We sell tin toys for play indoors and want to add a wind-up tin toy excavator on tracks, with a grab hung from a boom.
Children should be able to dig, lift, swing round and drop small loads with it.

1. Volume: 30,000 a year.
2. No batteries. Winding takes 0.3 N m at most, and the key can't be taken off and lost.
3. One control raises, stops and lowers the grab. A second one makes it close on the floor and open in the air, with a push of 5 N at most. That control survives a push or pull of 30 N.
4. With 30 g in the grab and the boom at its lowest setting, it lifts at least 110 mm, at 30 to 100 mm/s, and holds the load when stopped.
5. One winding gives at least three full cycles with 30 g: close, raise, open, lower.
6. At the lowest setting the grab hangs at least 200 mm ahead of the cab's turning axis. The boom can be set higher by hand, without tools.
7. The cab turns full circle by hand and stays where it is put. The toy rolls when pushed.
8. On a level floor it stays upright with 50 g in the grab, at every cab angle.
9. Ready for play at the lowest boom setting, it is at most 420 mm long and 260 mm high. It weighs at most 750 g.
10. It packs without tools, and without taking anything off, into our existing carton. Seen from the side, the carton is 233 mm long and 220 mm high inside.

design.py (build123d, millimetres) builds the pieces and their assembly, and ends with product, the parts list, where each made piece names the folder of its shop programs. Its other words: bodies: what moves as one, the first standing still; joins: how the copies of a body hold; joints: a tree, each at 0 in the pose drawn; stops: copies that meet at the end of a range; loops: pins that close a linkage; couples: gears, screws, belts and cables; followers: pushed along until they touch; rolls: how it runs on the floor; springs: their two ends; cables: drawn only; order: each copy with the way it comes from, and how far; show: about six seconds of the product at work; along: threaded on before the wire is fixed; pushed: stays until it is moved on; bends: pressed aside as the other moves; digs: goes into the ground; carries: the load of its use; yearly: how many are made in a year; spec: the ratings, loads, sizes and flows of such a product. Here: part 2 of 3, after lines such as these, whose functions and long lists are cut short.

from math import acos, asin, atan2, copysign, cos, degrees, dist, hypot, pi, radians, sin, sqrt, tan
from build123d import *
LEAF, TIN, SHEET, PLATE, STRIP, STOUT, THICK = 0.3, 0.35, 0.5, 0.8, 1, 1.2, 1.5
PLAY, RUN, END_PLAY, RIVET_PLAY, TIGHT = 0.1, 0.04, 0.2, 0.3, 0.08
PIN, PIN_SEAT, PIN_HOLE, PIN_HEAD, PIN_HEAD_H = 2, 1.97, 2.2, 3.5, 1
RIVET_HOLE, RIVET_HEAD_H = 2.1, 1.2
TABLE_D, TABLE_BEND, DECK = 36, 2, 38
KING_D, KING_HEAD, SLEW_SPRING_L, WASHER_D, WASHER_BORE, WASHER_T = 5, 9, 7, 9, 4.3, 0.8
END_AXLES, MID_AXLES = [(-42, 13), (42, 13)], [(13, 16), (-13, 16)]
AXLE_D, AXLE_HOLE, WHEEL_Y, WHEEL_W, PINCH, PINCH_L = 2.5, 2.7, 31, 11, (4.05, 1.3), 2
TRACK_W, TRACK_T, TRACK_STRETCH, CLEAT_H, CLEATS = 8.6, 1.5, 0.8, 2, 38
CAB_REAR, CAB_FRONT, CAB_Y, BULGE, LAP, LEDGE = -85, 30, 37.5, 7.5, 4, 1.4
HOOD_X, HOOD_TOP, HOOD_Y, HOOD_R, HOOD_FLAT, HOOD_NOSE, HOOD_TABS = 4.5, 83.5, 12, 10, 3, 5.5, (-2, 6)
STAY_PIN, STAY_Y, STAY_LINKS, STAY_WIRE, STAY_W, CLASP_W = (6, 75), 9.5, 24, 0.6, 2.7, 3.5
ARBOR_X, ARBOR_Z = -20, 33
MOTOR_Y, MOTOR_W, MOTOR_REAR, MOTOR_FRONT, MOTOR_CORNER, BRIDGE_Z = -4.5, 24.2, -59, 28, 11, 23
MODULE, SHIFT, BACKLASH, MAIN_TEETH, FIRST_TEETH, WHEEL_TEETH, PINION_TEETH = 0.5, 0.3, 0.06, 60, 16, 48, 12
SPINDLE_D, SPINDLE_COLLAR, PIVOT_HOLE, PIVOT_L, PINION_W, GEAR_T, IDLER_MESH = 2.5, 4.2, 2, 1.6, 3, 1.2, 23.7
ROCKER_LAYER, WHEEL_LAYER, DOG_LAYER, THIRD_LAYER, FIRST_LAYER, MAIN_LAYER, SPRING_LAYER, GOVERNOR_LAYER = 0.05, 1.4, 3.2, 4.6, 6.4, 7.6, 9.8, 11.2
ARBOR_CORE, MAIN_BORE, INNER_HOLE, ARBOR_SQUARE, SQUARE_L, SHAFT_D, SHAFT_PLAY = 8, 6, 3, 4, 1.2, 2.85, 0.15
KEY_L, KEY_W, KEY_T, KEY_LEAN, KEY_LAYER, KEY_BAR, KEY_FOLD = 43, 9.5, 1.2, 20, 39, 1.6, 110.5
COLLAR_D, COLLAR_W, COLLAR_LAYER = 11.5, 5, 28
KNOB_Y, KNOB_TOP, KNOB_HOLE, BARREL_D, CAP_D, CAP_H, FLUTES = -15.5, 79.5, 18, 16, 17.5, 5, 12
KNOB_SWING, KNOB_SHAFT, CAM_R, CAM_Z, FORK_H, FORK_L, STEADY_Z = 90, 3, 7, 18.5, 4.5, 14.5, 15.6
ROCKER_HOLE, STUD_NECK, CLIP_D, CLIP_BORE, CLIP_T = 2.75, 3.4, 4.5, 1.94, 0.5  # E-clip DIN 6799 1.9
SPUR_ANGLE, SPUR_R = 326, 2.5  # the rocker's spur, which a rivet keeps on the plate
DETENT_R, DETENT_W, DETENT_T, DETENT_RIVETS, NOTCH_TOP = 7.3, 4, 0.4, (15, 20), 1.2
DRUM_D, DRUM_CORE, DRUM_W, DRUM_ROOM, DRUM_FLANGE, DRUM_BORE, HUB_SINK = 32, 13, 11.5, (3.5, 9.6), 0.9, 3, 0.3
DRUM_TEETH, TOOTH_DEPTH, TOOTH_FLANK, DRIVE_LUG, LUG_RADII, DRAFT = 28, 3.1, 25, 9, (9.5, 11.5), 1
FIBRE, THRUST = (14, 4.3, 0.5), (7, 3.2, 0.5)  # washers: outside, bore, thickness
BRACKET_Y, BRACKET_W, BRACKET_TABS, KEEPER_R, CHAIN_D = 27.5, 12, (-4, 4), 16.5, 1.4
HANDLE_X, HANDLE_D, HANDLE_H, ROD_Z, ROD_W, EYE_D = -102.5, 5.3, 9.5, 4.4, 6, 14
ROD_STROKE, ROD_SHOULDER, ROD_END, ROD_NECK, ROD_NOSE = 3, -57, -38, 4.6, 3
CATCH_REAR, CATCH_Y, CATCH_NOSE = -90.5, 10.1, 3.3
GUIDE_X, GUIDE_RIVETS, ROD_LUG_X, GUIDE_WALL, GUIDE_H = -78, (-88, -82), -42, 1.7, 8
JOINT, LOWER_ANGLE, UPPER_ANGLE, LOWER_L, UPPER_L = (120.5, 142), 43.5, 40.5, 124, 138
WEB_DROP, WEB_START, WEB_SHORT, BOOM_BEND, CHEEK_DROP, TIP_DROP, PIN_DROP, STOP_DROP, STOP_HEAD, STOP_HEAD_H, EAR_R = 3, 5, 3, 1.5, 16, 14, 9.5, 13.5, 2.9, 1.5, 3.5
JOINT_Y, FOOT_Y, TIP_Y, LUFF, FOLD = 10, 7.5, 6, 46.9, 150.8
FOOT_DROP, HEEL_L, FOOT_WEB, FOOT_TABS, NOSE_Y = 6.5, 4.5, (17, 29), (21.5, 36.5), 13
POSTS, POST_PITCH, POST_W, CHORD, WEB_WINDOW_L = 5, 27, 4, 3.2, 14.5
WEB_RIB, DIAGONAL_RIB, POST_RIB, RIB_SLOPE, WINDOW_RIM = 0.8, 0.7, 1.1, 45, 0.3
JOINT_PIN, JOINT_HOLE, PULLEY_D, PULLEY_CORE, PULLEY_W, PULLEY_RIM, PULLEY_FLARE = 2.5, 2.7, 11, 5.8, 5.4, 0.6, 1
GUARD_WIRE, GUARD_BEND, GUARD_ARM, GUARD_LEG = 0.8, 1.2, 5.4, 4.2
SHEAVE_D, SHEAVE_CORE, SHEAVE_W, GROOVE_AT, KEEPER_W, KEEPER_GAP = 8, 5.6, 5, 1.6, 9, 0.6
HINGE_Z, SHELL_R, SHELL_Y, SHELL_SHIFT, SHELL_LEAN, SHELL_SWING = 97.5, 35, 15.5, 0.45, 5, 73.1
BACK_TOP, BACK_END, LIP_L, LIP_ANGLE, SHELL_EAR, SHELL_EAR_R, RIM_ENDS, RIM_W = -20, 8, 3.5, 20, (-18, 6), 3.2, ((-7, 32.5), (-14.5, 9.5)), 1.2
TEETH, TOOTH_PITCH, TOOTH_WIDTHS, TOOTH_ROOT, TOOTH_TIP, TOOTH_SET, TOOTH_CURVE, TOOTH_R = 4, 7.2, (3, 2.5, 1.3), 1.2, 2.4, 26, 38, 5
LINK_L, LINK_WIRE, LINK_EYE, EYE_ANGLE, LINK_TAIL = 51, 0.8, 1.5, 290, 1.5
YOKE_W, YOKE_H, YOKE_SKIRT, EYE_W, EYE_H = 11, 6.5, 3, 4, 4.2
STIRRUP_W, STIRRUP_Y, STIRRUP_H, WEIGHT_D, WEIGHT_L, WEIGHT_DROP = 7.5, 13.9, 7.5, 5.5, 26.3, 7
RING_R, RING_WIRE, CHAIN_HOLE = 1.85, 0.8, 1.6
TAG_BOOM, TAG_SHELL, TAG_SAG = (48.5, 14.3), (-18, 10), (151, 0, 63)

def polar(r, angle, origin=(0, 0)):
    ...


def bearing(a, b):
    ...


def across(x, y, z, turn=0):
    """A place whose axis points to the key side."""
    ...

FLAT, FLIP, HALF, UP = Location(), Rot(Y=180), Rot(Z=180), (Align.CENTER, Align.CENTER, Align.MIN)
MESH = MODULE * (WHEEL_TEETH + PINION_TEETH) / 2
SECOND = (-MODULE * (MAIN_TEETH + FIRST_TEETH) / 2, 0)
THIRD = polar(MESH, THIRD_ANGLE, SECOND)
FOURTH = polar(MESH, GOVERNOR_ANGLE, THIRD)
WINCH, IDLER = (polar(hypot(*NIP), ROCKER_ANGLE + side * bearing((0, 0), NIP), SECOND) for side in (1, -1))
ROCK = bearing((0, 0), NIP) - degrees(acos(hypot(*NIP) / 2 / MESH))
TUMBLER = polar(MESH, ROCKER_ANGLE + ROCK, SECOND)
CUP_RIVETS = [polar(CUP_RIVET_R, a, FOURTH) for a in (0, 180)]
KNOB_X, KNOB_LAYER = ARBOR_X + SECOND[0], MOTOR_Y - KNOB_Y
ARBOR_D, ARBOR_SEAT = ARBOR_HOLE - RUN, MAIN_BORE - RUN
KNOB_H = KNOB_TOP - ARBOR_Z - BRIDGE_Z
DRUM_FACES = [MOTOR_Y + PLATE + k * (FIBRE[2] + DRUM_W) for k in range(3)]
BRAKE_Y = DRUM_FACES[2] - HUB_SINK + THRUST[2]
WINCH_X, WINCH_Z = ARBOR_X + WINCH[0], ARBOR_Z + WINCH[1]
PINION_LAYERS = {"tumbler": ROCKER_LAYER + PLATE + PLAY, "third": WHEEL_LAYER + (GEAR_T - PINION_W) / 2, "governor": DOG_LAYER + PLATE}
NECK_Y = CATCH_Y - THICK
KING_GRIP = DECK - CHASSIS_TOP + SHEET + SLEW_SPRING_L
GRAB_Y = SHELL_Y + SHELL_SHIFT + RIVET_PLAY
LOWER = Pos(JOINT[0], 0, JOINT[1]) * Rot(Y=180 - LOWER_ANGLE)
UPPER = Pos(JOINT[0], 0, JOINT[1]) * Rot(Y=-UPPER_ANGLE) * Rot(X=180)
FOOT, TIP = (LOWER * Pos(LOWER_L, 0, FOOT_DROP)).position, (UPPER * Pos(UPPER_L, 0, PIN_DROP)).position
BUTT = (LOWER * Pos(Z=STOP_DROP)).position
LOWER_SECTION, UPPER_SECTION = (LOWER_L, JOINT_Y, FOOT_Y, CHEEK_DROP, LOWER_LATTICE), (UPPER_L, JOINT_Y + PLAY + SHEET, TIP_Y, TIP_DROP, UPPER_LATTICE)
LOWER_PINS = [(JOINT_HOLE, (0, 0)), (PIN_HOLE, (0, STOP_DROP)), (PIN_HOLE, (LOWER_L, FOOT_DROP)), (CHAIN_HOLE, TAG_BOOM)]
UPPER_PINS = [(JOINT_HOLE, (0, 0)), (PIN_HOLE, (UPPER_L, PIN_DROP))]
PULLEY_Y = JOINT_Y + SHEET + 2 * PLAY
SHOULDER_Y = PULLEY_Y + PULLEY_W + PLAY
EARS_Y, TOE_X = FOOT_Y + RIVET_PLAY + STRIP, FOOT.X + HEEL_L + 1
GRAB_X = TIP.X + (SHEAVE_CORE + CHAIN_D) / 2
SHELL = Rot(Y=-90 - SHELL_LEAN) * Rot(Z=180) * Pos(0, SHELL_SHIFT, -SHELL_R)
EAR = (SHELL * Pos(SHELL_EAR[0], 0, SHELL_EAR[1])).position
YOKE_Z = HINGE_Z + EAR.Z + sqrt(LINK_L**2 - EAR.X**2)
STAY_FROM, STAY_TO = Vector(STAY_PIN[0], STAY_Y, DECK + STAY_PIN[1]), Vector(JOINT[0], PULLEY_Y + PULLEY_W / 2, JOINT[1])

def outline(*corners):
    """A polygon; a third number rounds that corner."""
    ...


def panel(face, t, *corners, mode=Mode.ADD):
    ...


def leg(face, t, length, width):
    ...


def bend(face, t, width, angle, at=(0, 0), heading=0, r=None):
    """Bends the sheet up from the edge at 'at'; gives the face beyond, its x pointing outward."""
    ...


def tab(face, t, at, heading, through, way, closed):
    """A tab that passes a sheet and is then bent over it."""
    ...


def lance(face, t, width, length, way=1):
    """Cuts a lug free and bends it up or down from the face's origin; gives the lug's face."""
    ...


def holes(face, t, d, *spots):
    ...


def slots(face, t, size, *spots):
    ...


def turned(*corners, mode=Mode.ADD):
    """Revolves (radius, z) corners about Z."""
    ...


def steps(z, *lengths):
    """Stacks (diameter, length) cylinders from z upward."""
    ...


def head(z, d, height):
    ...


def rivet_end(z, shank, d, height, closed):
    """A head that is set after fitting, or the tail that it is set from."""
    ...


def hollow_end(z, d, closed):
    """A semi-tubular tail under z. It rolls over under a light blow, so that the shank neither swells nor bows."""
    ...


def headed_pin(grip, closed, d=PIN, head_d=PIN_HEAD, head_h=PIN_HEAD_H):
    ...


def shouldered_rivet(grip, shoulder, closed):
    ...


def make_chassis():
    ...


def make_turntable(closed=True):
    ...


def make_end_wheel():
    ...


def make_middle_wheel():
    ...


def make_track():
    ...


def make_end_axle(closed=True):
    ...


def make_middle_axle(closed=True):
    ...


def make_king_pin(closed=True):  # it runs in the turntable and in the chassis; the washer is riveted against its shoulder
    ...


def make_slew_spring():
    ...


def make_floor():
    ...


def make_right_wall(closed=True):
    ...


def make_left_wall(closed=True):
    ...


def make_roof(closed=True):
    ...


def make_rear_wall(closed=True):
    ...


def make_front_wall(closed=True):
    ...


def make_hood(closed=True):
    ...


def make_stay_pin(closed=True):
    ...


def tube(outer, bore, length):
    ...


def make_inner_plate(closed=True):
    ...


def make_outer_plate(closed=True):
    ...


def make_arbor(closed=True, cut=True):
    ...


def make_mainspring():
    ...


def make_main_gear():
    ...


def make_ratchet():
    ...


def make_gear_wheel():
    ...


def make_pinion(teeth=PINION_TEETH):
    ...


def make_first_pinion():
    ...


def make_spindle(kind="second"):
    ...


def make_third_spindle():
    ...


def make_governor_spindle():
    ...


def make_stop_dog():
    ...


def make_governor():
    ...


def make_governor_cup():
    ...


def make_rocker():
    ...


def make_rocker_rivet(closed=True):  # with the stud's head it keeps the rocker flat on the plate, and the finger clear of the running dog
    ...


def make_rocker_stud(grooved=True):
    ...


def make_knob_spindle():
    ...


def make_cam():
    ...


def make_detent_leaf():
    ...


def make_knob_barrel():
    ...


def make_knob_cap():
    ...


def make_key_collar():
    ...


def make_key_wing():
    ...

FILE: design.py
# Winch and rear rod
def make_drum(drilled=True):
    r, core, w, (near, far) = DRUM_D / 2, DRUM_CORE / 2, DRUM_W, DRUM_ROOM
    low, high, web, root = near - DRUM_FLANGE, far + DRUM_FLANGE, (w / 2 - 1, w / 2 + 1), r - TOOTH_DEPTH
    with BuildPart() as drum:
        turned((1.3, HUB_SINK), (2.9, HUB_SINK), (3.1, web[0], 0.4), (4.8, web[0], 0.4), (5, 0), (core - PLAY, 0),
               (core, low, 0.4), (r, low), (r, near), (core, near + 0.3, 0.4), (core, far - 0.3, 0.4), (r, far), (r, high), (core, high, 0.4),
               (core - PLAY, w), (5, w), (4.8, web[1], 0.4), (3.1, web[1], 0.4), (2.9, w - HUB_SINK), (1.3, w - HUB_SINK), (1.05, w / 2))
        turned((root - 0.6, low), (root - 0.5, 0), (r - PLAY, 0), (r, low))
        with BuildSketch(), PolarLocations(root, DRUM_TEETH, 2 * DRIVE_LUG):  # pointed teeth behind the plain flange: their flanks push the catch out when it is let go
            add(outline((0, 0, 0.4), polar(TOOTH_DEPTH + 0.5, -TOOTH_FLANK), polar(TOOTH_DEPTH + 0.5, TOOTH_FLANK)))
        extrude(amount=low, taper=DRAFT, mode=Mode.SUBTRACT)
        with BuildSketch(Plane.XY.offset(-FIBRE[2] / 2)) as lug:  # the lugs of the two drums meet, and so limit their slip
            add(outline(*[polar(q, 0) for q in LUG_RADII], *[polar(q, DRIVE_LUG) for q in LUG_RADII[::-1]]))
        extrude(lug.sketch, low + FIBRE[2] / 2, dir=(0, 0, 1), taper=-DRAFT)
        extrude(lug.sketch, 1, dir=(0, 0, -1), taper=DRAFT)
        holes(FLAT, near, CHAIN_HOLE, (-core - 1.4, 0))  # the chain hooks on inside the lugs' path
        if drilled:
            Hole(DRUM_BORE / 2)
    return drum.part


def make_drum_shaft():
    shoulder, knurl = PLATE + FIBRE[2] + HUB_SINK, DRUM_W - 2
    with BuildPart() as shaft:  # the gear wheel and the closing drum are pressed on knurls, against shoulders
        steps(-WHEEL_LAYER - GEAR_T - 1, (SPINDLE_D - SHAFT_PLAY, 1), (SPINDLE_D + TIGHT, GEAR_T), (5, 1), (ARBOR_D, WHEEL_LAYER - 1 + shoulder),
              (DRUM_BORE + TIGHT, knurl), (SHAFT_D, BRACKET_Y + 5 - MOTOR_Y - shoulder - knurl))
        chamfer(shaft.edges().sort_by(Axis.Z)[-1], 0.5)
    return shaft.part


def make_winch_bracket(closed=True):
    half, face = KEEPER_R - PLATE, Pos(Z=-PLATE)
    with BuildPart() as bracket:  # its legs pass close over the flanges and keep slack chain on the drums
        leg(face * Pos(-BRACKET_W / 2), PLATE, BRACKET_W, 2 * half)
        for side in (-1, 1):
            end = leg(bend(face, PLATE, BRACKET_W, 90, (0, side * half), side * 90), PLATE, BRACKET_Y - DRUM_FACES[0] - PLATE, BRACKET_W)
            for y in BRACKET_TABS:
                tab(end, PLATE, (0, y), 0, PLATE, 1, closed)
        holes(face, PLATE, DRUM_BORE, (0, 0))
    return bracket.part


def make_brake_spring():
    return tube(5, 4, BRACKET_Y - BRAKE_Y)


def make_rod_spring():
    return tube(4.6, 3.8, ROD_LUG_X - ROD_SHOULDER)


def make_control_rod():
    half, wall, stop, neck, nose = ROD_W / 2, CAB_REAR - BULGE + TIN + 0.15, GUIDE_X - ROD_STROKE, ROD_NECK / 2, ROD_NOSE / 2
    with BuildPart() as rod:  # it is guided as far out as its catch stands, so that the catch doesn't cock it
        panel(FLAT, THICK, (HANDLE_X, -half), (wall, -half), (wall, -5.5), (wall + 2.5, -5.5), (wall + 2.5, -half), (stop, -half), (stop, -neck), (ROD_SHOULDER, -neck),
              (ROD_SHOULDER, -nose), (ROD_END, -nose, 0.8), (ROD_END, nose, 0.8), (ROD_SHOULDER, nose), (ROD_SHOULDER, neck), (GUIDE_X + 10, neck, 2), (GUIDE_X + 4, NECK_Y, 2),
              (CATCH_REAR, NECK_Y), (wall, 5.5), (wall, half), (HANDLE_X, half))
        with Locations((HANDLE_X, 0)):
            Cylinder(4.5, THICK, align=UP)
        root, point = ROD_Z + 1.5 * THICK, WINCH_X - DRUM_D / 2 - END_PLAY  # the catch is a wing, pushed in its own plane
        catch = bend(FLAT, THICK, stop - CATCH_REAR, 90, ((stop + CATCH_REAR) / 2, NECK_Y), 90, THICK / 2) * Rot(Z=-90) * Pos(-(stop + CATCH_REAR) / 2, -root)
        back, rise = point - CATCH_NOSE, CATCH_NOSE * tan(radians(TOOTH_FLANK))
        panel(catch, THICK, (CATCH_REAR, root), (stop, root), (back, WINCH_Z - 7, 2), (back, WINCH_Z - rise, 0.8), (point, WINCH_Z, 0.5), (CATCH_REAR, WINCH_Z + 2 * rise, 1))
        holes(FLAT, THICK, 3.1, (HANDLE_X, 0))
    return rod.part


def make_rod_handle(closed=True):
    with BuildPart() as handle:
        turned((0, 0), (HANDLE_D / 2, 0), (HANDLE_D / 2, HANDLE_H, 2.2), (0, HANDLE_H))
        steps(-THICK, (3, THICK))
        rivet_end(-THICK, 3, 4.5, -1.5, closed)
    return handle.part


def make_rod_guide():
    t, neck = STOUT, NECK_Y + ROD_NECK / 2
    width = neck + 2 * GUIDE_WALL
    with BuildPart() as guide:
        leg(Pos(HANDLE_X), t, GUIDE_X - 4 - HANDLE_X, ROD_W)
        with Locations((HANDLE_X, 0)):
            Cylinder(EYE_D / 2, t, align=UP)
            Hole(EYE_D / 2 - 2)
        post = bend(leg(Pos(GUIDE_X - 4, (NECK_Y - ROD_NECK / 2) / 2), t, 4 - t / 2, width), t, width, 90, r=t / 2)
        leg(post, t, GUIDE_H - 1.5 * t, width)
        slots(post, t, (THICK + 0.3, neck + 0.3), (ROD_Z + THICK / 2 - 1.5 * t, 0))
        holes(FLAT, t, RIVET_HOLE, *[(x, 0) for x in GUIDE_RIVETS])
    return guide.part


# Boom
def boom_y(section, x):
    """Half the width of a section at x; its ears are parallel."""
    length, joint_y, end_y, _, _ = section
    return joint_y + (end_y - joint_y) * max(x - WEB_START, 0) / (length - WEB_START)


def chord_z(section, x):
    """The upper edge of a cheek's lower chord."""
    length, _, _, end_drop, _ = section
    return CHEEK_DROP + (end_drop - CHEEK_DROP) * x / length - CHORD


def bays(section):
    """The room between each two posts, from the one at its diagonal's foot to the one at its head."""
    starts = [section[4][0] + k * POST_PITCH + POST_W / 2 for k in range(POSTS - 1)]
    return [(x, x + POST_PITCH - POST_W)[::(-1) ** k] for k, x in enumerate(starts)]


def windows(section):
    """The two triangles of each bay: (x, y) corners on the web, (x, z) corners on the cheeks."""
    (_, top, length), half, low = section[4], lambda x: boom_y(section, x) - CHORD, lambda x: chord_z(section, x)
    web, cheek = [], []
    for foot, head in bays(section):
        for x, way, side in ((foot, copysign(1, head - foot), -1), (head, copysign(1, foot - head), 1)):
            a, b = x + way * WEB_WINDOW_L, x + way * length
            web.append([(x, -half(x), 0.4), (x, half(x), 0.4), (a, side * half(a), 0.4)])
            cheek.append([(x, top, 0.3), (x, low(x), 0.3), (b, low(b) if side > 0 else top, 0.3)])
    return web, cheek[1:]  # the panel next to the joint stays blind

def sink(face, shapes, depth, inset):
    """Presses panels into a face. Their sloped sides leave what lies between them standing as ribs."""
    slope = radians(RIB_SLOPE)
    for corners in shapes:
        with BuildSketch() as sunk:
            add(outline(*corners))
            offset(amount=WINDOW_RIM + (depth + PLAY) / tan(slope) + inset * tan(slope / 2))
        extrude(face * Pos(Z=inset - PLAY) * sunk.sketch, depth + PLAY, dir=Plane(face).z_dir, taper=90 - RIB_SLOPE, mode=Mode.SUBTRACT)


def cheek_ribs(section, inset):
    # Diagonals, posts and lower chord step out one under the other; a flank that faced down would hold the punch
    (first, top, length), low, slope = section[4], lambda x: chord_z(section, x), radians(RIB_SLOPE)
    edge, crest = WINDOW_RIM + inset * tan(slope / 2), Pos(Z=-POST_RIB)
    a, b, z = first - POST_W / 2 + edge, first + (POSTS - 1) * POST_PITCH + POST_W / 2 - edge, top - POST_RIB - 2 * WINDOW_RIM + edge
    with BuildPart() as ribs:
        extrude(Pos(Z=inset) * outline((a, z), (a, 40), (b, 40), (b, z)), POST_RIB, dir=(0, 0, -1), taper=90 - RIB_SLOPE)
        for foot, head in bays(section):
            reach = copysign(length * (low(foot) - WEB_DROP) / (low(foot) - top), head - foot)
            sink(crest, [[(foot, 0), (foot, low(foot)), (head, low(head)), (head, 0)]], POST_RIB - DIAGONAL_RIB, inset)
            sink(crest, [[(foot, WEB_DROP), (foot, low(foot), 0.3), (foot + reach, WEB_DROP)]], POST_RIB, inset)
    return ribs.part


def boom_form(section, inset):
    """All that lies inside a section's face: a tapered, ribbed channel whose cheeks run on past both ends of the web."""
    end = section[0] - WEB_SHORT
    plan = lambda a, b: [(a, 0), (b, 0), (b, boom_y(section, b) - inset), (a, boom_y(section, a) - inset)]
    taper = bearing((WEB_START, section[1]), (end, boom_y(section, end)))
    with BuildPart() as form:
        panel(Pos(Z=WEB_DROP + inset), 40, *plan(WEB_START, end))
        fillet(form.edges().group_by(Axis.Z)[0].sort_by(Axis.Y)[-1], BOOM_BEND - inset)
        for span in ((-20, WEB_START), (end, end + 20)):
            panel(Pos(Z=inset - 5), 45, *plan(*span))
        add(Pos(WEB_START, section[1]) * Rot(Z=taper) * across(-WEB_START, 0, 0) * cheek_ribs(section, inset))
        mirror(about=Plane.XZ)
        sink(Pos(Z=WEB_DROP), windows(section)[0], WEB_RIB, inset)
    return form.part


def boom_section(section, nose, ear_edge, pins):
    end, root, side, (web, cheek) = section[0] - WEB_SHORT, WEB_DROP + BOOM_BEND + SHEET, across(0, 15, 0), windows(section)
    with BuildPart() as boom:
        panel(side, 30, (-EAR_R, -EAR_R, 3), (EAR_R, -EAR_R, 3), (WEB_START - 1, root), (WEB_START, root), (WEB_START, 0), (end, 0), (end, root), *nose, (WEB_START, CHEEK_DROP), *ear_edge)
        add(boom_form(section, 0), mode=Mode.INTERSECT)
        add(boom_form(section, SHEET), mode=Mode.SUBTRACT)
        for corners in web:
            panel(FLAT, root, *corners, mode=Mode.SUBTRACT)
        for corners in cheek:
            panel(side, 30, *corners, mode=Mode.SUBTRACT)
        for d, at in pins:
            holes(side, 30, d, at)
    return boom.part


def make_lower_boom():
    heel = [(LOWER_L - 2, WEB_DROP + BOOM_BEND + SHEET), (LOWER_L - 1.5, WEB_DROP), (LOWER_L + HEEL_L, WEB_DROP, 3), (LOWER_L + HEEL_L, CHEEK_DROP, 6)]
    return boom_section(LOWER_SECTION, heel, [(-EAR_R, CHEEK_DROP, 2)], LOWER_PINS)


def make_upper_boom():
    beak = [(UPPER_L + 4, WEB_DROP + 2, 3.5), (UPPER_L + 4, 12.5, 2.5), (UPPER_L - 1, 14.5, 1), (UPPER_L - 3.5, 24, 0.6), (UPPER_L - 14, TIP_DROP, 1)]
    butt = STOP_DROP * sin(radians(LOWER_ANGLE - UPPER_ANGLE)) + (STOP_HEAD + PLAY) / 2  # with room for the edge's enamel
    return boom_section(UPPER_SECTION, beak, [(butt, CHEEK_DROP, 1), (butt, 10, 1), (-EAR_R, 5, 2)], UPPER_PINS)


def make_boom_bracket(closed=True):
    t, (rear, front), high = STRIP, FOOT_WEB, FOOT.Z - DECK + EAR_R + 0.5
    middle = (rear + front) / 2
    with BuildPart() as bracket:  # an arch over the chains; its sides reach back into the cab and take the boom's side loads in their planes
        side = bend(Pos(Z=high + t), t, front - rear, -90, (middle, EARS_Y - 2 * t), 90) * Rot(Z=-90) * Pos(-middle)
        panel(side, t, (rear, 0), (front, 0), (front, 0.5), (TOE_X, 0.5, EAR_R), (TOE_X, high), (rear, high))
        holes(side, t, PIN_HOLE, (FOOT.X, EAR_R + 0.5))
        for x in FOOT_TABS:
            tab(side, t, (x, high), 90, PLATE, -1, closed)
        mirror(about=Plane.XZ)
        leg(Pos(rear, 0, high + t), t, front - rear, 2 * (EARS_Y - 2 * t))
    return bracket.part


def make_joint_pin(closed=True):
    with BuildPart() as pin:  # ears and pulleys turn on it; the wire hooks are riveted against its shoulders
        steps(-SHOULDER_Y - GUARD_WIRE, (LINK_TAIL, GUARD_WIRE), (JOINT_PIN, SHOULDER_Y))
        hollow_end(-SHOULDER_Y - GUARD_WIRE, LINK_TAIL, closed)
        mirror(about=Plane.XY)
    return pin.part


def make_stay_pulley():
    flange = [(JOINT_HOLE / 2, 0), (PULLEY_D / 2, 0), (PULLEY_D / 2, PULLEY_RIM), (PULLEY_CORE / 2, PULLEY_RIM + PULLEY_FLARE)]
    with BuildPart() as pulley:
        turned(*flange, *[(r, PULLEY_W - z) for r, z in flange[::-1]])
    return pulley.part


def wire(path, d):
    with BuildSketch(Plane(path @ 0, z_dir=path % 0)) as section:
        Circle(d / 2)
    sweep(section.sketch, path)


def make_pulley_hook():
    with BuildPart() as hook:  # its eye keeps the pulley on the pin; its end reaches over the groove and keeps a slack stay in
        with BuildLine() as path:
            arm = Line((0, -GUARD_BEND), (GUARD_ARM, -GUARD_BEND))
            JernArc(arm @ 0, (-1, 0), GUARD_BEND, -EYE_ANGLE + 10)
            knee = TangentArc(arm @ 1, arm @ 1 + (GUARD_BEND, 0, -GUARD_BEND), tangent=(1, 0, 0))
            Line(knee @ 1, knee @ 1 - (0, 0, GUARD_LEG))
        wire(path.wire(), GUARD_WIRE)
    return hook.part


def make_sheave():
    with BuildPart() as sheave:
        steps(0, (SHEAVE_D, GROOVE_AT - 1), (SHEAVE_CORE, 2), (SHEAVE_D, SHEAVE_W - GROOVE_AT - 1))
        Hole(PIN_HOLE / 2)
    return sheave.part


def make_foot_pin(closed=True):
    return headed_pin(2 * EARS_Y, closed)


def make_stop_pin(closed=True):
    with BuildPart() as pin:  # the upper boom's cheeks butt on the straight sides of two full heads
        steps(-JOINT_Y, (PIN, 2 * JOINT_Y))
        head(JOINT_Y, STOP_HEAD, STOP_HEAD_H)
        rivet_end(-JOINT_Y, PIN, STOP_HEAD, -STOP_HEAD_H, closed)
    return pin.part


def make_tip_pin(closed=True):
    return headed_pin(2 * TIP_Y + PLAY, closed)


def chain_link(pitch, width, d, mouth=0):
    with BuildPart() as link:
        with BuildSketch():
            SlotOverall(pitch + 2 * d - PLAY, width)
            offset(amount=-d, mode=Mode.SUBTRACT)
            if mouth:
                Rectangle(mouth, width, align=(Align.MIN, Align.MIN), mode=Mode.SUBTRACT)
        extrude(amount=d / 2, both=True)
    return link.part


def make_stay_chain():
    """Long-link chain round the hood's pin (the origin) and a pulley."""
    span = (STAY_TO - STAY_FROM).length
    pitch, reach = span / STAY_LINKS, (PULLEY_CORE + STAY_W) / 2 + 0.02
    run = [(k * pitch, pitch * (sqrt(0.5) + (1 - sqrt(0.5)) * k / STAY_LINKS)) for k in range(STAY_LINKS + 1)] + [(span + reach, pitch / 2)]
    joints = [(-pitch * sqrt(0.5), 0), *run, *[(x, -y) for x, y in run[::-1]]]
    clasp = len(run) + 4
    del joints[clasp + 1]
    link, hook = chain_link(pitch, STAY_W, STAY_WIRE), chain_link(2 * pitch, CLASP_W, GUARD_WIRE, 1.5)
    with BuildPart() as chain:
        add([Pos((a[0] + b[0]) / 2, (a[1] + b[1]) / 2) * Rot(Z=bearing(a, b)) * Rot(X=90 * (k % 2)) * (hook if k == clasp else link)
             for k, (a, b) in enumerate(zip(joints, joints[1:] + joints[:1]))])
    return chain.part


# Grab
def make_shell():
    t, half, inside, (ear_x, ear_z), r = SHEET, SHELL_Y - 2 * SHEET, SHELL_Y - SHEET - 0.05, SHELL_EAR, SHELL_EAR_R
    top, foot, (root, waist, tip) = ear_x + 2, BACK_END - PLAY, TOOTH_WIDTHS
    rim = dist(*RIM_ENDS) - 4
    with BuildPart() as shell:
        cheek = bend(FLAT, t, foot - top, 90, ((top + foot) / 2, half), 90) * Rot(Z=-90) * Pos(-(top + foot) / 2, -2 * t)
        corner = polar(LIP_L + 0.5, LIP_ANGLE, (BACK_END + 0.3, 0))  # the cheeks close on the lip's edges
        panel(cheek, t, (top, 2 * t), (BACK_END + 2.4, 2 * t), (*corner, 0.3), (2, SHELL_R - 5, 1), (4.5, SHELL_R - 2, 3), (3, SHELL_R + 3.5, 3), (-3.5, SHELL_R + 3.5, 3),
              (-4, SHELL_R - 1.5, 1), (*RIM_ENDS[0], 0.5), (*RIM_ENDS[1], 0.5), (ear_x - r, ear_z + r, r - 0.2), (ear_x - r, ear_z - r + 0.8, r - 0.2), (top - 1, 1.3))
        leg(bend(cheek, t, rim, 90, polar(rim / 2 + 3, bearing(*RIM_ENDS), RIM_ENDS[0]), bearing(*RIM_ENDS) - 90), t, RIM_W, rim)  # the upper edge is turned in
        holes(cheek, t, PIN_HOLE, (0, SHELL_R))
        holes(cheek, t, LINK_TAIL + PLAY, SHELL_EAR)
        mirror(about=Plane.XZ)
        leg(Pos(BACK_TOP), t, BACK_END - BACK_TOP, 2 * half)
        holes(FLAT, t, CHAIN_HOLE, TAG_SHELL, (TAG_SHELL[0], 0))
        lip = leg(bend(FLAT, t, 2 * half, LIP_ANGLE, (BACK_END, 0), r=1), t, LIP_L, 2 * inside)
        for k in range(TEETH):  # set off by a quarter pitch, so that two like shells mesh; each claw curves round the other's lip
            claw = bend(leg(lip * Pos(Y=(k - TEETH / 2 + 0.75) * TOOTH_PITCH), t, t, root), t, root, -TOOTH_SET)
            panel(claw, t, (0, -root / 2), (TOOTH_ROOT, -waist / 2), (TOOTH_ROOT, waist / 2), (0, root / 2))
            panel(bend(claw, t, waist, TOOTH_CURVE, (TOOTH_ROOT, 0), r=TOOTH_R), t, (0, -waist / 2), (TOOTH_TIP, -tip / 2, 0.5), (TOOTH_TIP, tip / 2, 0.5), (0, waist / 2))
    return shell.part


def chain_eye(top):
    """A lug lanced up from the middle of a top plate."""
    lug = lance(top * Pos(Y=1.5 * SHEET) * Rot(Z=-90), SHEET, EYE_W, EYE_H + 1.5)
    panel(lug, SHEET, (0, -EYE_W / 2), (EYE_H + 1.5, -EYE_W / 2, 1.9), (EYE_H + 1.5, EYE_W / 2, 1.9), (0, EYE_W / 2))
    holes(lug, SHEET, CHAIN_HOLE, (EYE_H - SHEET, 0))


def make_yoke():
    t, top = SHEET, Pos(Z=YOKE_H - SHEET)
    x, y, drop = YOKE_W / 2 - 2 * t, GRAB_Y - 2 * t, YOKE_H - 2 * t
    with BuildPart() as yoke:
        leg(top * Pos(-x), t, 2 * x, 2 * y)
        for face in (top, top * Rot(Z=180)):
            ear = bend(face, t, 2 * x, -90, (0, y), 90)
            panel(ear, t, (0, -x), (1, -x - 1, 0.5), (drop + 2.8, -2, 2), (drop + 2.8, 2, 2), (1, x + 1, 0.5), (0, x))
            holes(ear, t, PIN_HOLE, (drop, 0))
            leg(bend(face, t, 2 * y - 2, -90, (x, 0)), t, YOKE_SKIRT - 2 * t, 2 * y - 2)
        chain_eye(top)
    return yoke.part


def make_stirrup():
    t, top, x, y = SHEET, Pos(Z=STIRRUP_H - SHEET), STIRRUP_W / 2, STIRRUP_Y - 2 * SHEET
    drop = STIRRUP_H - 2 * t
    with BuildPart() as stirrup:
        leg(top * Pos(-x), t, 2 * x, 2 * y)
        for face in (top, top * Rot(Z=180)):
            arm = bend(face, t, 2 * x, -90, (0, y), 90)
            panel(arm, t, (0, -x), (drop + WEIGHT_DROP + 3.2, -x, 3.2), (drop + WEIGHT_DROP + 3.2, x, 3.2), (0, x))
            holes(arm, t, PIN_HOLE, (drop, 0), (drop + WEIGHT_DROP, 0))
        chain_eye(top)
    return stirrup.part


def make_weight():
    return tube(WEIGHT_D, WEIGHT_D - 3.2, WEIGHT_L)


def make_weight_pin(closed=True):
    return headed_pin(2 * STIRRUP_Y, closed, head_h=0.5)


def make_grab_pin(closed=True):
    return headed_pin(2 * GRAB_Y, closed)


def make_link():
    with BuildPart() as link:
        with BuildLine() as path:
            shank = Line((0, -LINK_EYE), (LINK_L, -LINK_EYE))
            JernArc(shank @ 0, (-1, 0), LINK_EYE, -EYE_ANGLE)
            JernArc(shank @ 1, (1, 0), LINK_EYE, EYE_ANGLE)
        wire(path.wire(), LINK_WIRE)
    return link.part


def make_link_rivet(closed=True):
    return shouldered_rivet(SHEET, LINK_WIRE + RIVET_PLAY, closed)


# Standard parts
def make_rivet(grip):
    with BuildPart() as rivet:
        steps(-grip, (PIN, grip))
        ball = (PIN_HEAD**2 / 4 + RIVET_HEAD_H**2) / (2 * RIVET_HEAD_H)
        with Locations(FLAT, Pos(Z=-grip) * FLIP):
            Sphere(ball, degrees(asin(1 - RIVET_HEAD_H / ball)), align=UP)
    return rivet.part


def make_clip():
    with BuildPart() as clip:
        add(tube(CLIP_D, CLIP_BORE, CLIP_T))
        panel(FLAT, CLIP_T, (0, -0.8), (0.7, -0.8), (2.5, -1.2), (2.5, 1.2), (0.7, 0.8), (0, 0.8), mode=Mode.SUBTRACT)
    return clip.part


def make_ring():
    with BuildPart() as ring:
        Torus(RING_R, RING_WIRE / 2)
    return ring.part


def motor(at, layer=0, turn=0):
    return across(ARBOR_X + at[0], MOTOR_Y - layer, DECK + ARBOR_Z + at[1], turn)


def meshing(at, teeth, driver, driver_teeth, driver_turn):
    """The turn that puts a gear's teeth in its driver's gaps."""
    way = bearing(driver, at)
    return way + 180 - 180 / teeth + (way - driver_turn) * driver_teeth / teeth


def wheel_places(axles):
    return [Pos(x) * turn * across(0, -WHEEL_Y, z) for x, z in axles for turn in (FLAT, HALF)]


def spot(place):
    return tuple(place.position)


CAB, ARBOR = Pos(Z=DECK), (0, 0)
KNOB = Pos(KNOB_X, KNOB_Y, DECK + ARBOR_Z + BRIDGE_Z)
RAISE = KNOB * Rot(Z=-KNOB_SWING)
HINGE, YOKE = Pos(GRAB_X, 0, HINGE_Z), Pos(GRAB_X, 0, YOKE_Z)
SHELL_EARS = [(HINGE * turn * Pos(EAR), side) for turn in (FLAT, HALF) for side in (-1, 1)]
RING_HANG = RING_R + (CHAIN_HOLE - RING_WIRE) / 2
RING_UP = EYE_H + RING_HANG
YOKE_RING, STIRRUP_RING = YOKE_Z + YOKE_H + RING_UP + RING_R, HINGE_Z + STIRRUP_H + RING_UP + RING_R
ROD_AXIS = DECK + ROD_Z + THICK / 2
BOOM_RING = LOWER * Pos(TAG_BOOM[0], SHEET / 2 - POST_RIB - boom_y(LOWER_SECTION, TAG_BOOM[0]), TAG_BOOM[1] + RING_HANG) * Rot(Y=-90)
SHELL_RING = HINGE * HALF * SHELL * Pos(*TAG_SHELL, SHEET / 2) * Rot(Y=-25) * Pos(0.2 - RING_HANG) * Rot(X=90)

if __name__ == "__main__":
    end_wheel, middle_wheel, end_axle, middle_axle, track = make_end_wheel(), make_middle_wheel(), make_end_axle(), make_middle_axle(), make_track()
    wheel, pinion, spindle, drum, link_rivet = make_gear_wheel(), make_pinion(), make_spindle(), make_drum(), make_link_rivet()
    pulley, hook, sheave, stay = make_stay_pulley(), make_pulley_hook(), make_sheave(), make_stay_chain()
    shell, link, grab_pin, ring = make_shell(), make_link(), make_grab_pin(), make_ring()
    tumbler_turn = meshing(TUMBLER, PINION_TEETH, SECOND, WHEEL_TEETH, 0)
    winch_turn = meshing(WINCH, WHEEL_TEETH, TUMBLER, PINION_TEETH, tumbler_turn)
    run = STAY_TO - STAY_FROM
    stay_rise, stay_splay = bearing((0, 0), (run.X, run.Z)), degrees(asin(run.Y / run.length))
    assembly = Compound(children=[
        Location() * make_chassis(),  # Chassis-1
        Location() * make_turntable(),  # Turntable-1
        *[across(x, 0, z) * end_axle for x, z in END_AXLES],  # End axle
        *[across(x, 0, z) * middle_axle for x, z in MID_AXLES],  # Middle axle
        *[place * end_wheel for place in wheel_places(END_AXLES)],  # End wheel
        *[place * middle_wheel for place in wheel_places(MID_AXLES)],  # Middle wheel
        *[across(0, side * (WHEEL_Y + WHEEL_W / 2) + TRACK_W / 2, 0) * track for side in (-1, 1)],  # Track
        CAB * make_king_pin(),  # King pin-1
        CAB * Pos(Z=-KING_GRIP) * make_slew_spring(),  # Slew spring-1
        CAB * Pos(Z=-KING_GRIP - WASHER_T) * tube(WASHER_D, WASHER_BORE, WASHER_T),  # Washer-1
        CAB * make_floor(),  # Floor-1
        across(0, -CAB_Y, DECK) * make_right_wall(),  # Right wall-1
        HALF * across(0, -CAB_Y, DECK) * make_left_wall(),  # Left wall-1
        CAB * make_rear_wall(),  # Rear wall-1
        Rot(Z=-90) * across(0, CAB_FRONT, DECK) * make_front_wall(),  # Front wall-1
        CAB * make_roof(),  # Roof-1
        CAB * Pos(HOOD_X, 0, HOOD_TOP) * make_hood(),  # Hood-1

        across(STAY_FROM.X, 0, STAY_FROM.Z) * make_stay_pin(),  # Stay pin-1
        motor(ARBOR, -PLATE) * make_inner_plate(),  # Inner plate-1
        motor(ARBOR, MOTOR_W) * make_outer_plate(),  # Outer plate-1
        motor(ARBOR) * make_arbor(),  # Arbor-1
        motor(ARBOR, SPRING_LAYER) * make_mainspring(),  # Mainspring-1
        motor(ARBOR, MAIN_LAYER) * make_main_gear(),  # Main gear-1
        motor(ARBOR, MAIN_LAYER - PLAY - LEAF, KEY_LEAN) * make_ratchet(),  # Ratchet-1
        *[motor(at) * spindle for at in (SECOND, IDLER)],  # Spindle
        motor(THIRD) * make_third_spindle(),  # Third spindle-1
        motor(FOURTH) * make_governor_spindle(),  # Governor spindle-1
        motor(SECOND, FIRST_LAYER, meshing(SECOND, FIRST_TEETH, ARBOR, MAIN_TEETH, 0)) * make_first_pinion(),  # First pinion-1
        motor(THIRD, PINION_LAYERS["third"], meshing(THIRD, PINION_TEETH, SECOND, WHEEL_TEETH, 0)) * pinion,  # Pinion-1
        motor(FOURTH, PINION_LAYERS["governor"], meshing(FOURTH, PINION_TEETH, THIRD, WHEEL_TEETH, 0)) * pinion,  # Pinion-2
        motor(TUMBLER, PINION_LAYERS["tumbler"], tumbler_turn) * pinion,  # Pinion-3
        motor(SECOND, WHEEL_LAYER) * wheel,  # Gear wheel-1
        motor(THIRD, THIRD_LAYER) * wheel,  # Gear wheel-2
        motor(WINCH, WHEEL_LAYER, winch_turn) * wheel,  # Gear wheel-3
        motor(IDLER, WHEEL_LAYER, meshing(IDLER, WHEEL_TEETH, WINCH, WHEEL_TEETH, winch_turn)) * wheel,  # Gear wheel-4
        motor(FOURTH, DOG_LAYER, bearing(SECOND, FOURTH)) * make_stop_dog(),  # Stop dog-1
        motor(FOURTH, GOVERNOR_LAYER) * make_governor(),  # Governor-1
        motor(FOURTH, MOTOR_W) * FLIP * make_governor_cup(),  # Governor cup-1
        *[motor(at, MOTOR_W + PLATE) * make_rivet(PLATE + SHEET) for at in CUP_RIVETS],  # Cup rivet
        motor(SECOND, ROCKER_LAYER, ROCK) * make_rocker(),  # Rocker-1
        motor(TUMBLER, ROCKER_LAYER) * make_rocker_stud(),  # Rocker stud-1
        motor(polar(MESH, SPUR_ANGLE + ROCK, SECOND), ROCKER_LAYER + PLATE) * FLIP * make_rocker_rivet(),  # Rocker rivet-1
        motor(TUMBLER, PINION_LAYERS["tumbler"] + PINION_W + END_PLAY + 0.025) * make_clip(),  # Clip-1
        RAISE * make_knob_spindle(),  # Knob spindle-1
        RAISE * Pos(Z=CAM_Z - STOUT / 2 - BRIDGE_Z) * make_cam(),  # Cam-1
        RAISE * make_knob_barrel(),  # Knob barrel-1
        RAISE * Pos(Z=KNOB_H - CAP_H) * make_knob_cap(),  # Knob cap-1
        KNOB * Pos(Y=-DETENT_R) * make_detent_leaf(),  # Detent leaf-1
        *[KNOB * Pos(x, -DETENT_R, DETENT_T) * make_rivet(PLATE + DETENT_T) for x in DETENT_RIVETS],  # Leaf rivet
        motor(ARBOR, COLLAR_LAYER) * make_key_collar(),  # Key collar-1
        motor(ARBOR, KEY_LAYER, KEY_LEAN) * Rot(Y=-90) * make_key_wing(),  # Key wing-1
        motor(WINCH) * FLIP * make_drum_shaft(),  # Drum shaft-1
        motor(WINCH, MOTOR_Y - DRUM_FACES[1]) * drum,  # Drum-1
        motor(WINCH, MOTOR_Y - DRUM_FACES[1] - FIBRE[2], 2 * DRIVE_LUG) * Rot(X=180) * drum,  # Drum-2
        *[motor(WINCH, MOTOR_Y - y) * FLIP * tube(*FIBRE) for y in DRUM_FACES[:2]],  # Friction washer
        motor(WINCH, MOTOR_Y - BRAKE_Y) * tube(*THRUST),  # Thrust washer-1
        motor(WINCH, MOTOR_Y - BRACKET_Y) * make_brake_spring(),  # Brake spring-1
        motor(WINCH, MOTOR_Y - BRACKET_Y) * make_winch_bracket(),  # Winch bracket-1
        CAB * make_rod_guide(),  # Rod guide-1
        *[CAB * Pos(x, 0, STOUT) * make_rivet(PLATE + STOUT) for x in GUIDE_RIVETS],  # Guide rivet
        CAB * Pos(Z=ROD_Z) * make_control_rod(),  # Control rod-1
        CAB * Pos(HANDLE_X, 0, ROD_Z + THICK) * make_rod_handle(),  # Rod handle-1
        Pos(ROD_SHOULDER, 0, ROD_AXIS) * Rot(Y=90) * make_rod_spring(),  # Rod spring-1
        CAB * make_boom_bracket(),  # Boom bracket-1
        LOWER * make_lower_boom(),  # Lower boom-1
        UPPER * make_upper_boom(),  # Upper boom-1
        across(*FOOT) * make_foot_pin(),  # Foot pin-1
        across(*BUTT) * make_stop_pin(),  # Stop pin-1
        across(*TIP) * make_tip_pin(),  # Tip pin-1
        UPPER * Rot(X=90) * make_joint_pin(),  # Joint pin-1
        *[UPPER * Rot(X=side * 90) * Pos(Z=PULLEY_Y) * pulley for side in (-1, 1)],  # Stay pulley
        *[UPPER * Rot(X=side * 90) * Pos(Z=SHOULDER_Y + GUARD_WIRE / 2) * Rot(Z=degrees(atan2(GUARD_BEND, GUARD_ARM + GUARD_BEND))) * hook for side in (-1, 1)],  # Pulley hook
        *[Pos(at) * Rot(X=side * 90) * Pos(Z=PLAY) * sheave for at in (TIP, FOOT) for side in (1, -1)],  # Sheave
        *[Pos(STAY_FROM.X, side * STAY_Y, STAY_FROM.Z) * Rot(Y=-stay_rise) * Rot(Z=side * stay_splay) * Rot(X=90) * stay for side in (-1, 1)],  # Stay chain
        YOKE * make_yoke(),  # Yoke-1
        HINGE * make_stirrup(),  # Stirrup-1
        *[place * Rot(X=90) * grab_pin for place in (YOKE, HINGE)],  # Grab pin
        HINGE * across(0, WEIGHT_L / 2, -WEIGHT_DROP) * make_weight(),  # Weight-1
        HINGE * across(0, 0, -WEIGHT_DROP) * make_weight_pin(),  # Weight pin-1
        *[HINGE * turn * SHELL * shell for turn in (FLAT, HALF)],  # Shell
        *[ear * across(0, side * (SHELL_Y - SHEET - (LINK_WIRE + RIVET_PLAY) / 2), 0, degrees(acos(-EAR.X / LINK_L))) * link for ear, side in SHELL_EARS],  # Link
        *[ear * Rot(X=side * 90) * Pos(Z=-SHELL_Y) * link_rivet for ear, side in SHELL_EARS],  # Link rivet
        *[place * Pos(Z=top + RING_UP) * Rot(Y=90) * ring for place, top in ((YOKE, YOKE_H), (HINGE, STIRRUP_H))],  # Chain ring
        *[place * ring for place in (BOOM_RING, SHELL_RING)],  # Chain ring
    ])

RED, GREEN, BLUE, NICKEL, BLACK = "#c0281e paint", "#566f50 paint", "#4f6f7a paint", "nickel", "blackened steel"
STEEL, WIRE, HARD = "steel DC01", "cold-heading steel C10C", "spring steel"
MADE = [
    (STEEL, GREEN, ["Floor", "Boom bracket", "Right wall", "Left wall", "Rear wall", "Front wall"]),
    (STEEL, BLUE, ["Roof", "Hood"]),
    (STEEL, RED, ["Lower boom", "Upper boom", "Shell", "Yoke", "Stirrup"]),
    (STEEL, "#a01820 paint", ["Chassis", "Turntable"]),
    (STEEL, BLACK, ["Inner plate", "Outer plate", "Winch bracket", "Rocker", "Cam", "Stop dog", "Governor cup"]),
    (STEEL, NICKEL, ["Key wing", "Control rod", "Rod guide"]),
    (WIRE, NICKEL, ["End axle", "Middle axle", "King pin", "Stay pin", "Foot pin", "Stop pin", "Tip pin", "Grab pin", "Weight pin", "Link rivet", "Joint pin", "Pulley hook", "Rod handle", "Arbor"]),
    (WIRE, BLACK, ["Spindle", "Third spindle", "Governor spindle", "Drum shaft", "Knob spindle", "Rocker stud", "Rocker rivet", "Link"]),
    ("mild steel S235", NICKEL, ["Weight"]),
    (HARD, BLACK, ["Mainspring", "Ratchet", "Detent leaf", "Brake spring", "Rod spring", "Slew spring"]),
    ("zinc", NICKEL, ["End wheel", "Middle wheel", "Knob cap", "Key collar"]),
    ("zinc", BLUE, ["Knob barrel"]),
    ("zinc", "zinc", ["Drum"]),
    ("brass C260", "brass", ["Main gear", "Gear wheel"]),
    ("brass C360", "brass", ["First pinion", "Pinion", "Sheave"]),
    ("brass C360", NICKEL, ["Stay pulley"]),
    ("rubber NR", "#b08d5e rubber", ["Track"]),
    ("rubber NBR", "black rubber", ["Governor"]),
]
PIECES = {name: {"folder": name.lower().replace(" ", "_"), "material": material, "finish": finish} for material, finish, names in MADE for name in names}
for name in ("Mainspring", "Ratchet", "Detent leaf"):
    PIECES[name]["flexible"] = True
for name in ("Turntable", "Right wall", "Left wall", "Rear wall", "Front wall", "Roof", "Hood", "Inner plate", "Outer plate", "Winch bracket", "Boom bracket", "Arbor", "Link rivet", "Rocker rivet",
             "Rod handle", "End axle", "Middle axle", "King pin", "Stay pin", "Foot pin", "Stop pin", "Joint pin", "Tip pin", "Grab pin", "Weight pin"):
    PIECES[name]["set"] = True

RIGHT, LEFT, ABOVE, BELOW, AHEAD, BEHIND = (0, -1, 0), (0, 1, 0), (0, 0, 1), (0, 0, -1), (1, 0, 0), (-1, 0, 0)
STEP_UP, MAIN_STEP_UP = WHEEL_TEETH / PINION_TEETH, MAIN_TEETH / FIRST_TEETH
CHAIN_RATE = pi * (DRUM_CORE + CHAIN_D) / 360
LIFT, SINK = 43.5, 110  # the chains are 600 and 645 long: fully out, the grab shuts on the floor and a turn is left on each drum
SHUT_EAR = polar(hypot(EAR.X, EAR.Z), bearing((0, 0), (EAR.X, EAR.Z)) - SHELL_SWING)
CLOSING = YOKE_Z - HINGE_Z - SHUT_EAR[1] - sqrt(LINK_L**2 - SHUT_EAR[0] ** 2)
ARBOR_RATE, SLIP = CHAIN_RATE * MAIN_STEP_UP, CLOSING / CHAIN_RATE
WHEELS = [(f"{kind.lower()} {n}", f"{kind}-{n}", place) for kind, axles in (("End wheel", END_AXLES), ("Middle wheel", MID_AXLES)) for n, place in enumerate(wheel_places(axles), 1)]


def copies(name, *numbers):
    return [f"{name}-{n}" for n in numbers]


def hinge(name, on, moves, place, axis=RIGHT, **more):
    return {"name": name, "type": "hinge", "on": on, "moves": moves, "at": spot(place), "axis": axis, **more}


def put(names, way=None, travel=30, **more):
    return {"put": names if isinstance(names, list) else [names], **({"from": way, "travel": travel} if way else {}), **more}


def working_chain(drum, drum_y, y, *end):
    up, r, wound = (cos(radians(LOWER_ANGLE)), 0, sin(radians(LOWER_ANGLE))), GRAB_X - TIP.X, (DRUM_CORE + CHAIN_D) / 2
    under, over = polar(r, LOWER_ANGLE - 90, (FOOT.X, FOOT.Z)), polar(r, LOWER_ANGLE + 90, (TIP.X, TIP.Z))
    return {"d": CHAIN_D, "finish": BLACK, "through": [
        [drum, (WINCH_X - wound, drum_y, DECK + WINCH_Z), BELOW], ["cab", (WINCH_X, drum_y, DECK + WINCH_Z - wound), AHEAD], ["cab", (FOOT.X, y, FOOT.Z - r), AHEAD],
        ["lower boom", (under[0], y, under[1]), up], ["upper boom", (over[0], y, over[1]), up], ["upper boom", (GRAB_X, y, TIP.Z), BELOW], *end]}


product = {
    "name": "Clockwork tin crawler crane with clamshell grab",
    "yearly": 30000,
    "pieces": {
        **PIECES,
        "Washer": {"bought": "ISO7089 M4"}, "Thrust washer": {"bought": "ISO7089 M3"}, "Clip": {"bought": "DIN6799 1.9"},
        "Cup rivet": {"bought": "RIVET 2x1.3"}, "Leaf rivet": {"bought": "RIVET 2x1.2"}, "Guide rivet": {"bought": "RIVET 2x2"},
        "Friction washer": {"bought": "fibre washer 4.3 x 14 x 0.5", "material": "phenolic laminate", "finish": "#7a3324 plastic"},
        "Stay chain": {"bought": "long-link chain 0.6 x 5, 51 links and a clasp", "material": "steel", "finish": NICKEL},
        "Chain ring": {"bought": "jump ring 0.8 x 4.5", "material": "steel", "finish": NICKEL},
    },
    "bodies": {  # sheaves, stay pulleys, weight, rings and axles turn freely in the bodies that carry them
        "chassis": ["Chassis-1", "Turntable-1"],
        **{name: [copy] for name, copy, _ in WHEELS},
        "cab": ["Floor-1", "King pin-1", "Slew spring-1", "Washer-1", "Right wall-1", "Left wall-1", "Rear wall-1", "Front wall-1", "Roof-1", "Hood-1", "Stay pin-1",
                "Inner plate-1", "Outer plate-1", "Mainspring-1", "Governor cup-1", "Detent leaf-1", "Winch bracket-1", "Brake spring-1", "Friction washer-1", "Rod guide-1", "Rod spring-1",
                "Boom bracket-1", "Foot pin-1", *copies("Sheave", 3, 4), *[copy for name in ("Cup rivet", "Leaf rivet", "Guide rivet", "Stay chain") for copy in copies(name, 1, 2)]],
        "arbor": ["Arbor-1", "Ratchet-1", "Key collar-1"], "main gear": ["Main gear-1"], "wing": ["Key wing-1"],
        "second": ["Spindle-1", "First pinion-1", "Gear wheel-1"], "third": ["Third spindle-1", "Pinion-1", "Gear wheel-2"],
        "governor": ["Governor spindle-1", "Pinion-2", "Stop dog-1", "Governor-1"], "idler": ["Spindle-2", "Gear wheel-4"],
        "knob": ["Knob spindle-1", "Cam-1", "Knob barrel-1", "Knob cap-1"], "rocker": ["Rocker-1", "Rocker stud-1", "Rocker rivet-1", "Clip-1"], "tumbler": ["Pinion-3"],
        "closing drum": ["Drum shaft-1", "Gear wheel-3", "Drum-1", "Friction washer-2"], "holding drum": ["Drum-2", "Thrust washer-1"], "rod": ["Control rod-1", "Rod handle-1"],
        "lower boom": ["Lower boom-1", "Stop pin-1", "Joint pin-1", *copies("Stay pulley", 1, 2), *copies("Pulley hook", 1, 2), "Chain ring-3"],
        "upper boom": ["Upper boom-1", "Tip pin-1", *copies("Sheave", 1, 2)],
        "yoke": ["Yoke-1", "Grab pin-1", "Chain ring-1"], "stirrup": ["Stirrup-1", "Grab pin-2", "Weight-1", "Weight pin-1", "Chain ring-2"],
        "shell 1": ["Shell-1", *copies("Link rivet", 1, 2)], "shell 2": ["Shell-2", *copies("Link rivet", 3, 4), "Chain ring-4"],
        **{f"link {n}": [f"Link-{n}"] for n in (1, 2, 3, 4)},
    },
    "joins": [
        *[[name, "Floor-1", "stake"] for name in ("Right wall-1", "Left wall-1", "Rear wall-1", "Front wall-1", "Inner plate-1", "Outer plate-1", "Boom bracket-1")],
        *[[name, "Roof-1", "stake"] for name in ("Hood-1", "Right wall-1", "Left wall-1")],
        ["Inner plate-1", "Outer plate-1", "stake"], ["Winch bracket-1", "Inner plate-1", "stake"], ["Turntable-1", "Chassis-1", "stake"],
        # Riveted ends
        ["King pin-1", "Washer-1", "stake"], ["Arbor-1", "Ratchet-1", "stake"], ["Rod handle-1", "Control rod-1", "stake"], ["Rocker rivet-1", "Rocker-1", "stake"],
        ["Stay pin-1", "Hood-1", "stake"], ["Foot pin-1", "Boom bracket-1", "stake"], ["Stop pin-1", "Lower boom-1", "stake"],
        ["Tip pin-1", "Upper boom-1", "stake"], ["Grab pin-1", "Yoke-1", "stake"], ["Weight pin-1", "Stirrup-1", "stake"],
        *[[f"Link rivet-{k + 1}", f"Shell-{k // 2 + 1}", "stake"] for k in range(4)], *[["Joint pin-1", name, "stake"] for name in copies("Pulley hook", 1, 2)],
        ["Key collar-1", "Arbor-1", "press"],
        *[[name, "Spindle-1", "press"] for name in ("First pinion-1", "Gear wheel-1")], *[[name, "Third spindle-1", "press"] for name in ("Pinion-1", "Gear wheel-2")],
        *[[name, "Governor spindle-1", "press"] for name in ("Pinion-2", "Stop dog-1", "Governor-1")], ["Gear wheel-4", "Spindle-2", "press"],
        *[[name, "Knob spindle-1", "press"] for name in ("Cam-1", "Knob barrel-1", "Knob cap-1")], ["Rocker stud-1", "Rocker-1", "press"],
        *[[name, "Drum shaft-1", "press"] for name in ("Gear wheel-3", "Drum-1")],
    ],
    "joints": [
        *[hinge(name, "chassis", name, place, LEFT) for name, _, place in WHEELS],
        hinge("slew", "chassis", "cab", CAB, ABOVE, holds_by=["Floor-1", "Turntable-1"]),
        hinge("motor", "cab", "main gear", motor(ARBOR), range=[-SINK / ARBOR_RATE, (CLOSING + LIFT) / ARBOR_RATE], after={"slip": SLIP}),
        hinge("wind", "main gear", "arbor", motor(ARBOR), LEFT, holds_by=["Ratchet-1", "Main gear-1"]),  # the ratchet lets it turn one way only
        hinge("key fold", "arbor", "wing", motor(ARBOR, KEY_LAYER), (-sin(radians(KEY_LEAN)), 0, cos(radians(KEY_LEAN))), range=[-KEY_FOLD, KEY_FOLD], holds_by=["Arbor-1", "Key wing-1"]),
        *[hinge(name, "cab", name, motor(at)) for name, at in (("second", SECOND), ("third", THIRD), ("governor", FOURTH), ("idler", IDLER))],
        hinge("knob", "cab", "knob", KNOB, ABOVE, range=[0, 2 * KNOB_SWING], holds_by=["Detent leaf-1", "Knob barrel-1"]),
        hinge("rocker", "cab", "rocker", motor(SECOND), LEFT, range=[0, 2 * ROCK]),
        hinge("tumbler", "rocker", "tumbler", motor(TUMBLER)),
        hinge("winch", "cab", "closing drum", motor(WINCH), holds_by=["Friction washer-1", "Drum-1"]),
        hinge("slip", "closing drum", "holding drum", motor(WINCH), range=[0, SLIP], holds_by=["Friction washer-2", "Drum-2"]),
        {"name": "rod", "type": "slide", "on": "cab", "moves": "rod", "at": (GUIDE_X, 0, ROD_AXIS), "axis": AHEAD, "range": [0, ROD_STROKE]},
        hinge("luff", "cab", "lower boom", Pos(FOOT), range=[0, LUFF]),
        hinge("fold", "lower boom", "upper boom", UPPER, range=[0, FOLD]),  # its weight and the chains' pull keep it on the stop pin
        {"name": "hoist", "type": "cord", "on": "upper boom", "moves": "stirrup", "at": (GRAB_X, 0, TIP.Z), "axis": BELOW, "range": [-CLOSING - LIFT, SINK]},
        {"name": "close", "type": "slide", "on": "stirrup", "moves": "yoke", "at": (GRAB_X, 0, STIRRUP_RING), "axis": BELOW, "range": [0, CLOSING]},
        hinge("shell 1", "stirrup", "shell 1", HINGE, LEFT), hinge("shell 2", "stirrup", "shell 2", HINGE),
        *[hinge(f"link {k + 1}", f"shell {k // 2 + 1}", f"link {k + 1}", ear) for k, (ear, _) in enumerate(SHELL_EARS)],
    ],
    "loops": [{"between": [f"link {n}", "yoke"], "at": spot(YOKE), "axis": RIGHT} for n in (1, 2, 3, 4)],

    "stops": [
        {"joint": "rod", "at": 0, "between": ["Control rod-1", "Rear wall-1"]}, {"joint": "rod", "at": ROD_STROKE, "between": ["Control rod-1", "Rod guide-1"]},
        *[{"joint": "rocker", "at": at, "between": ["Rocker stud-1", "Inner plate-1"]} for at in (0, 2 * ROCK)],
        {"joint": "slip", "at": 0, "between": ["Drum-2", "Drum-1"]}, {"joint": "slip", "at": SLIP, "between": ["Shell-1", "Shell-2"]},
        *[{"joint": "knob", "at": at, "between": ["Knob barrel-1", "Inner plate-1"]} for at in (0, 2 * KNOB_SWING)],
        {"joint": "fold", "at": 0, "between": ["Upper boom-1", "Stop pin-1"]}, {"joint": "fold", "at": FOLD, "between": ["Upper boom-1", "Hood-1"]},
        {"joint": "luff", "at": 0, "between": ["Stay pulley-1", "Stay chain-1"]},
        {"joint": "luff", "at": LUFF, "between": ["Lower boom-1", "Roof-1"]}, {"joint": "motor", "at": (CLOSING + LIFT) / ARBOR_RATE, "between": ["Yoke-1", "Upper boom-1"]},
    ],
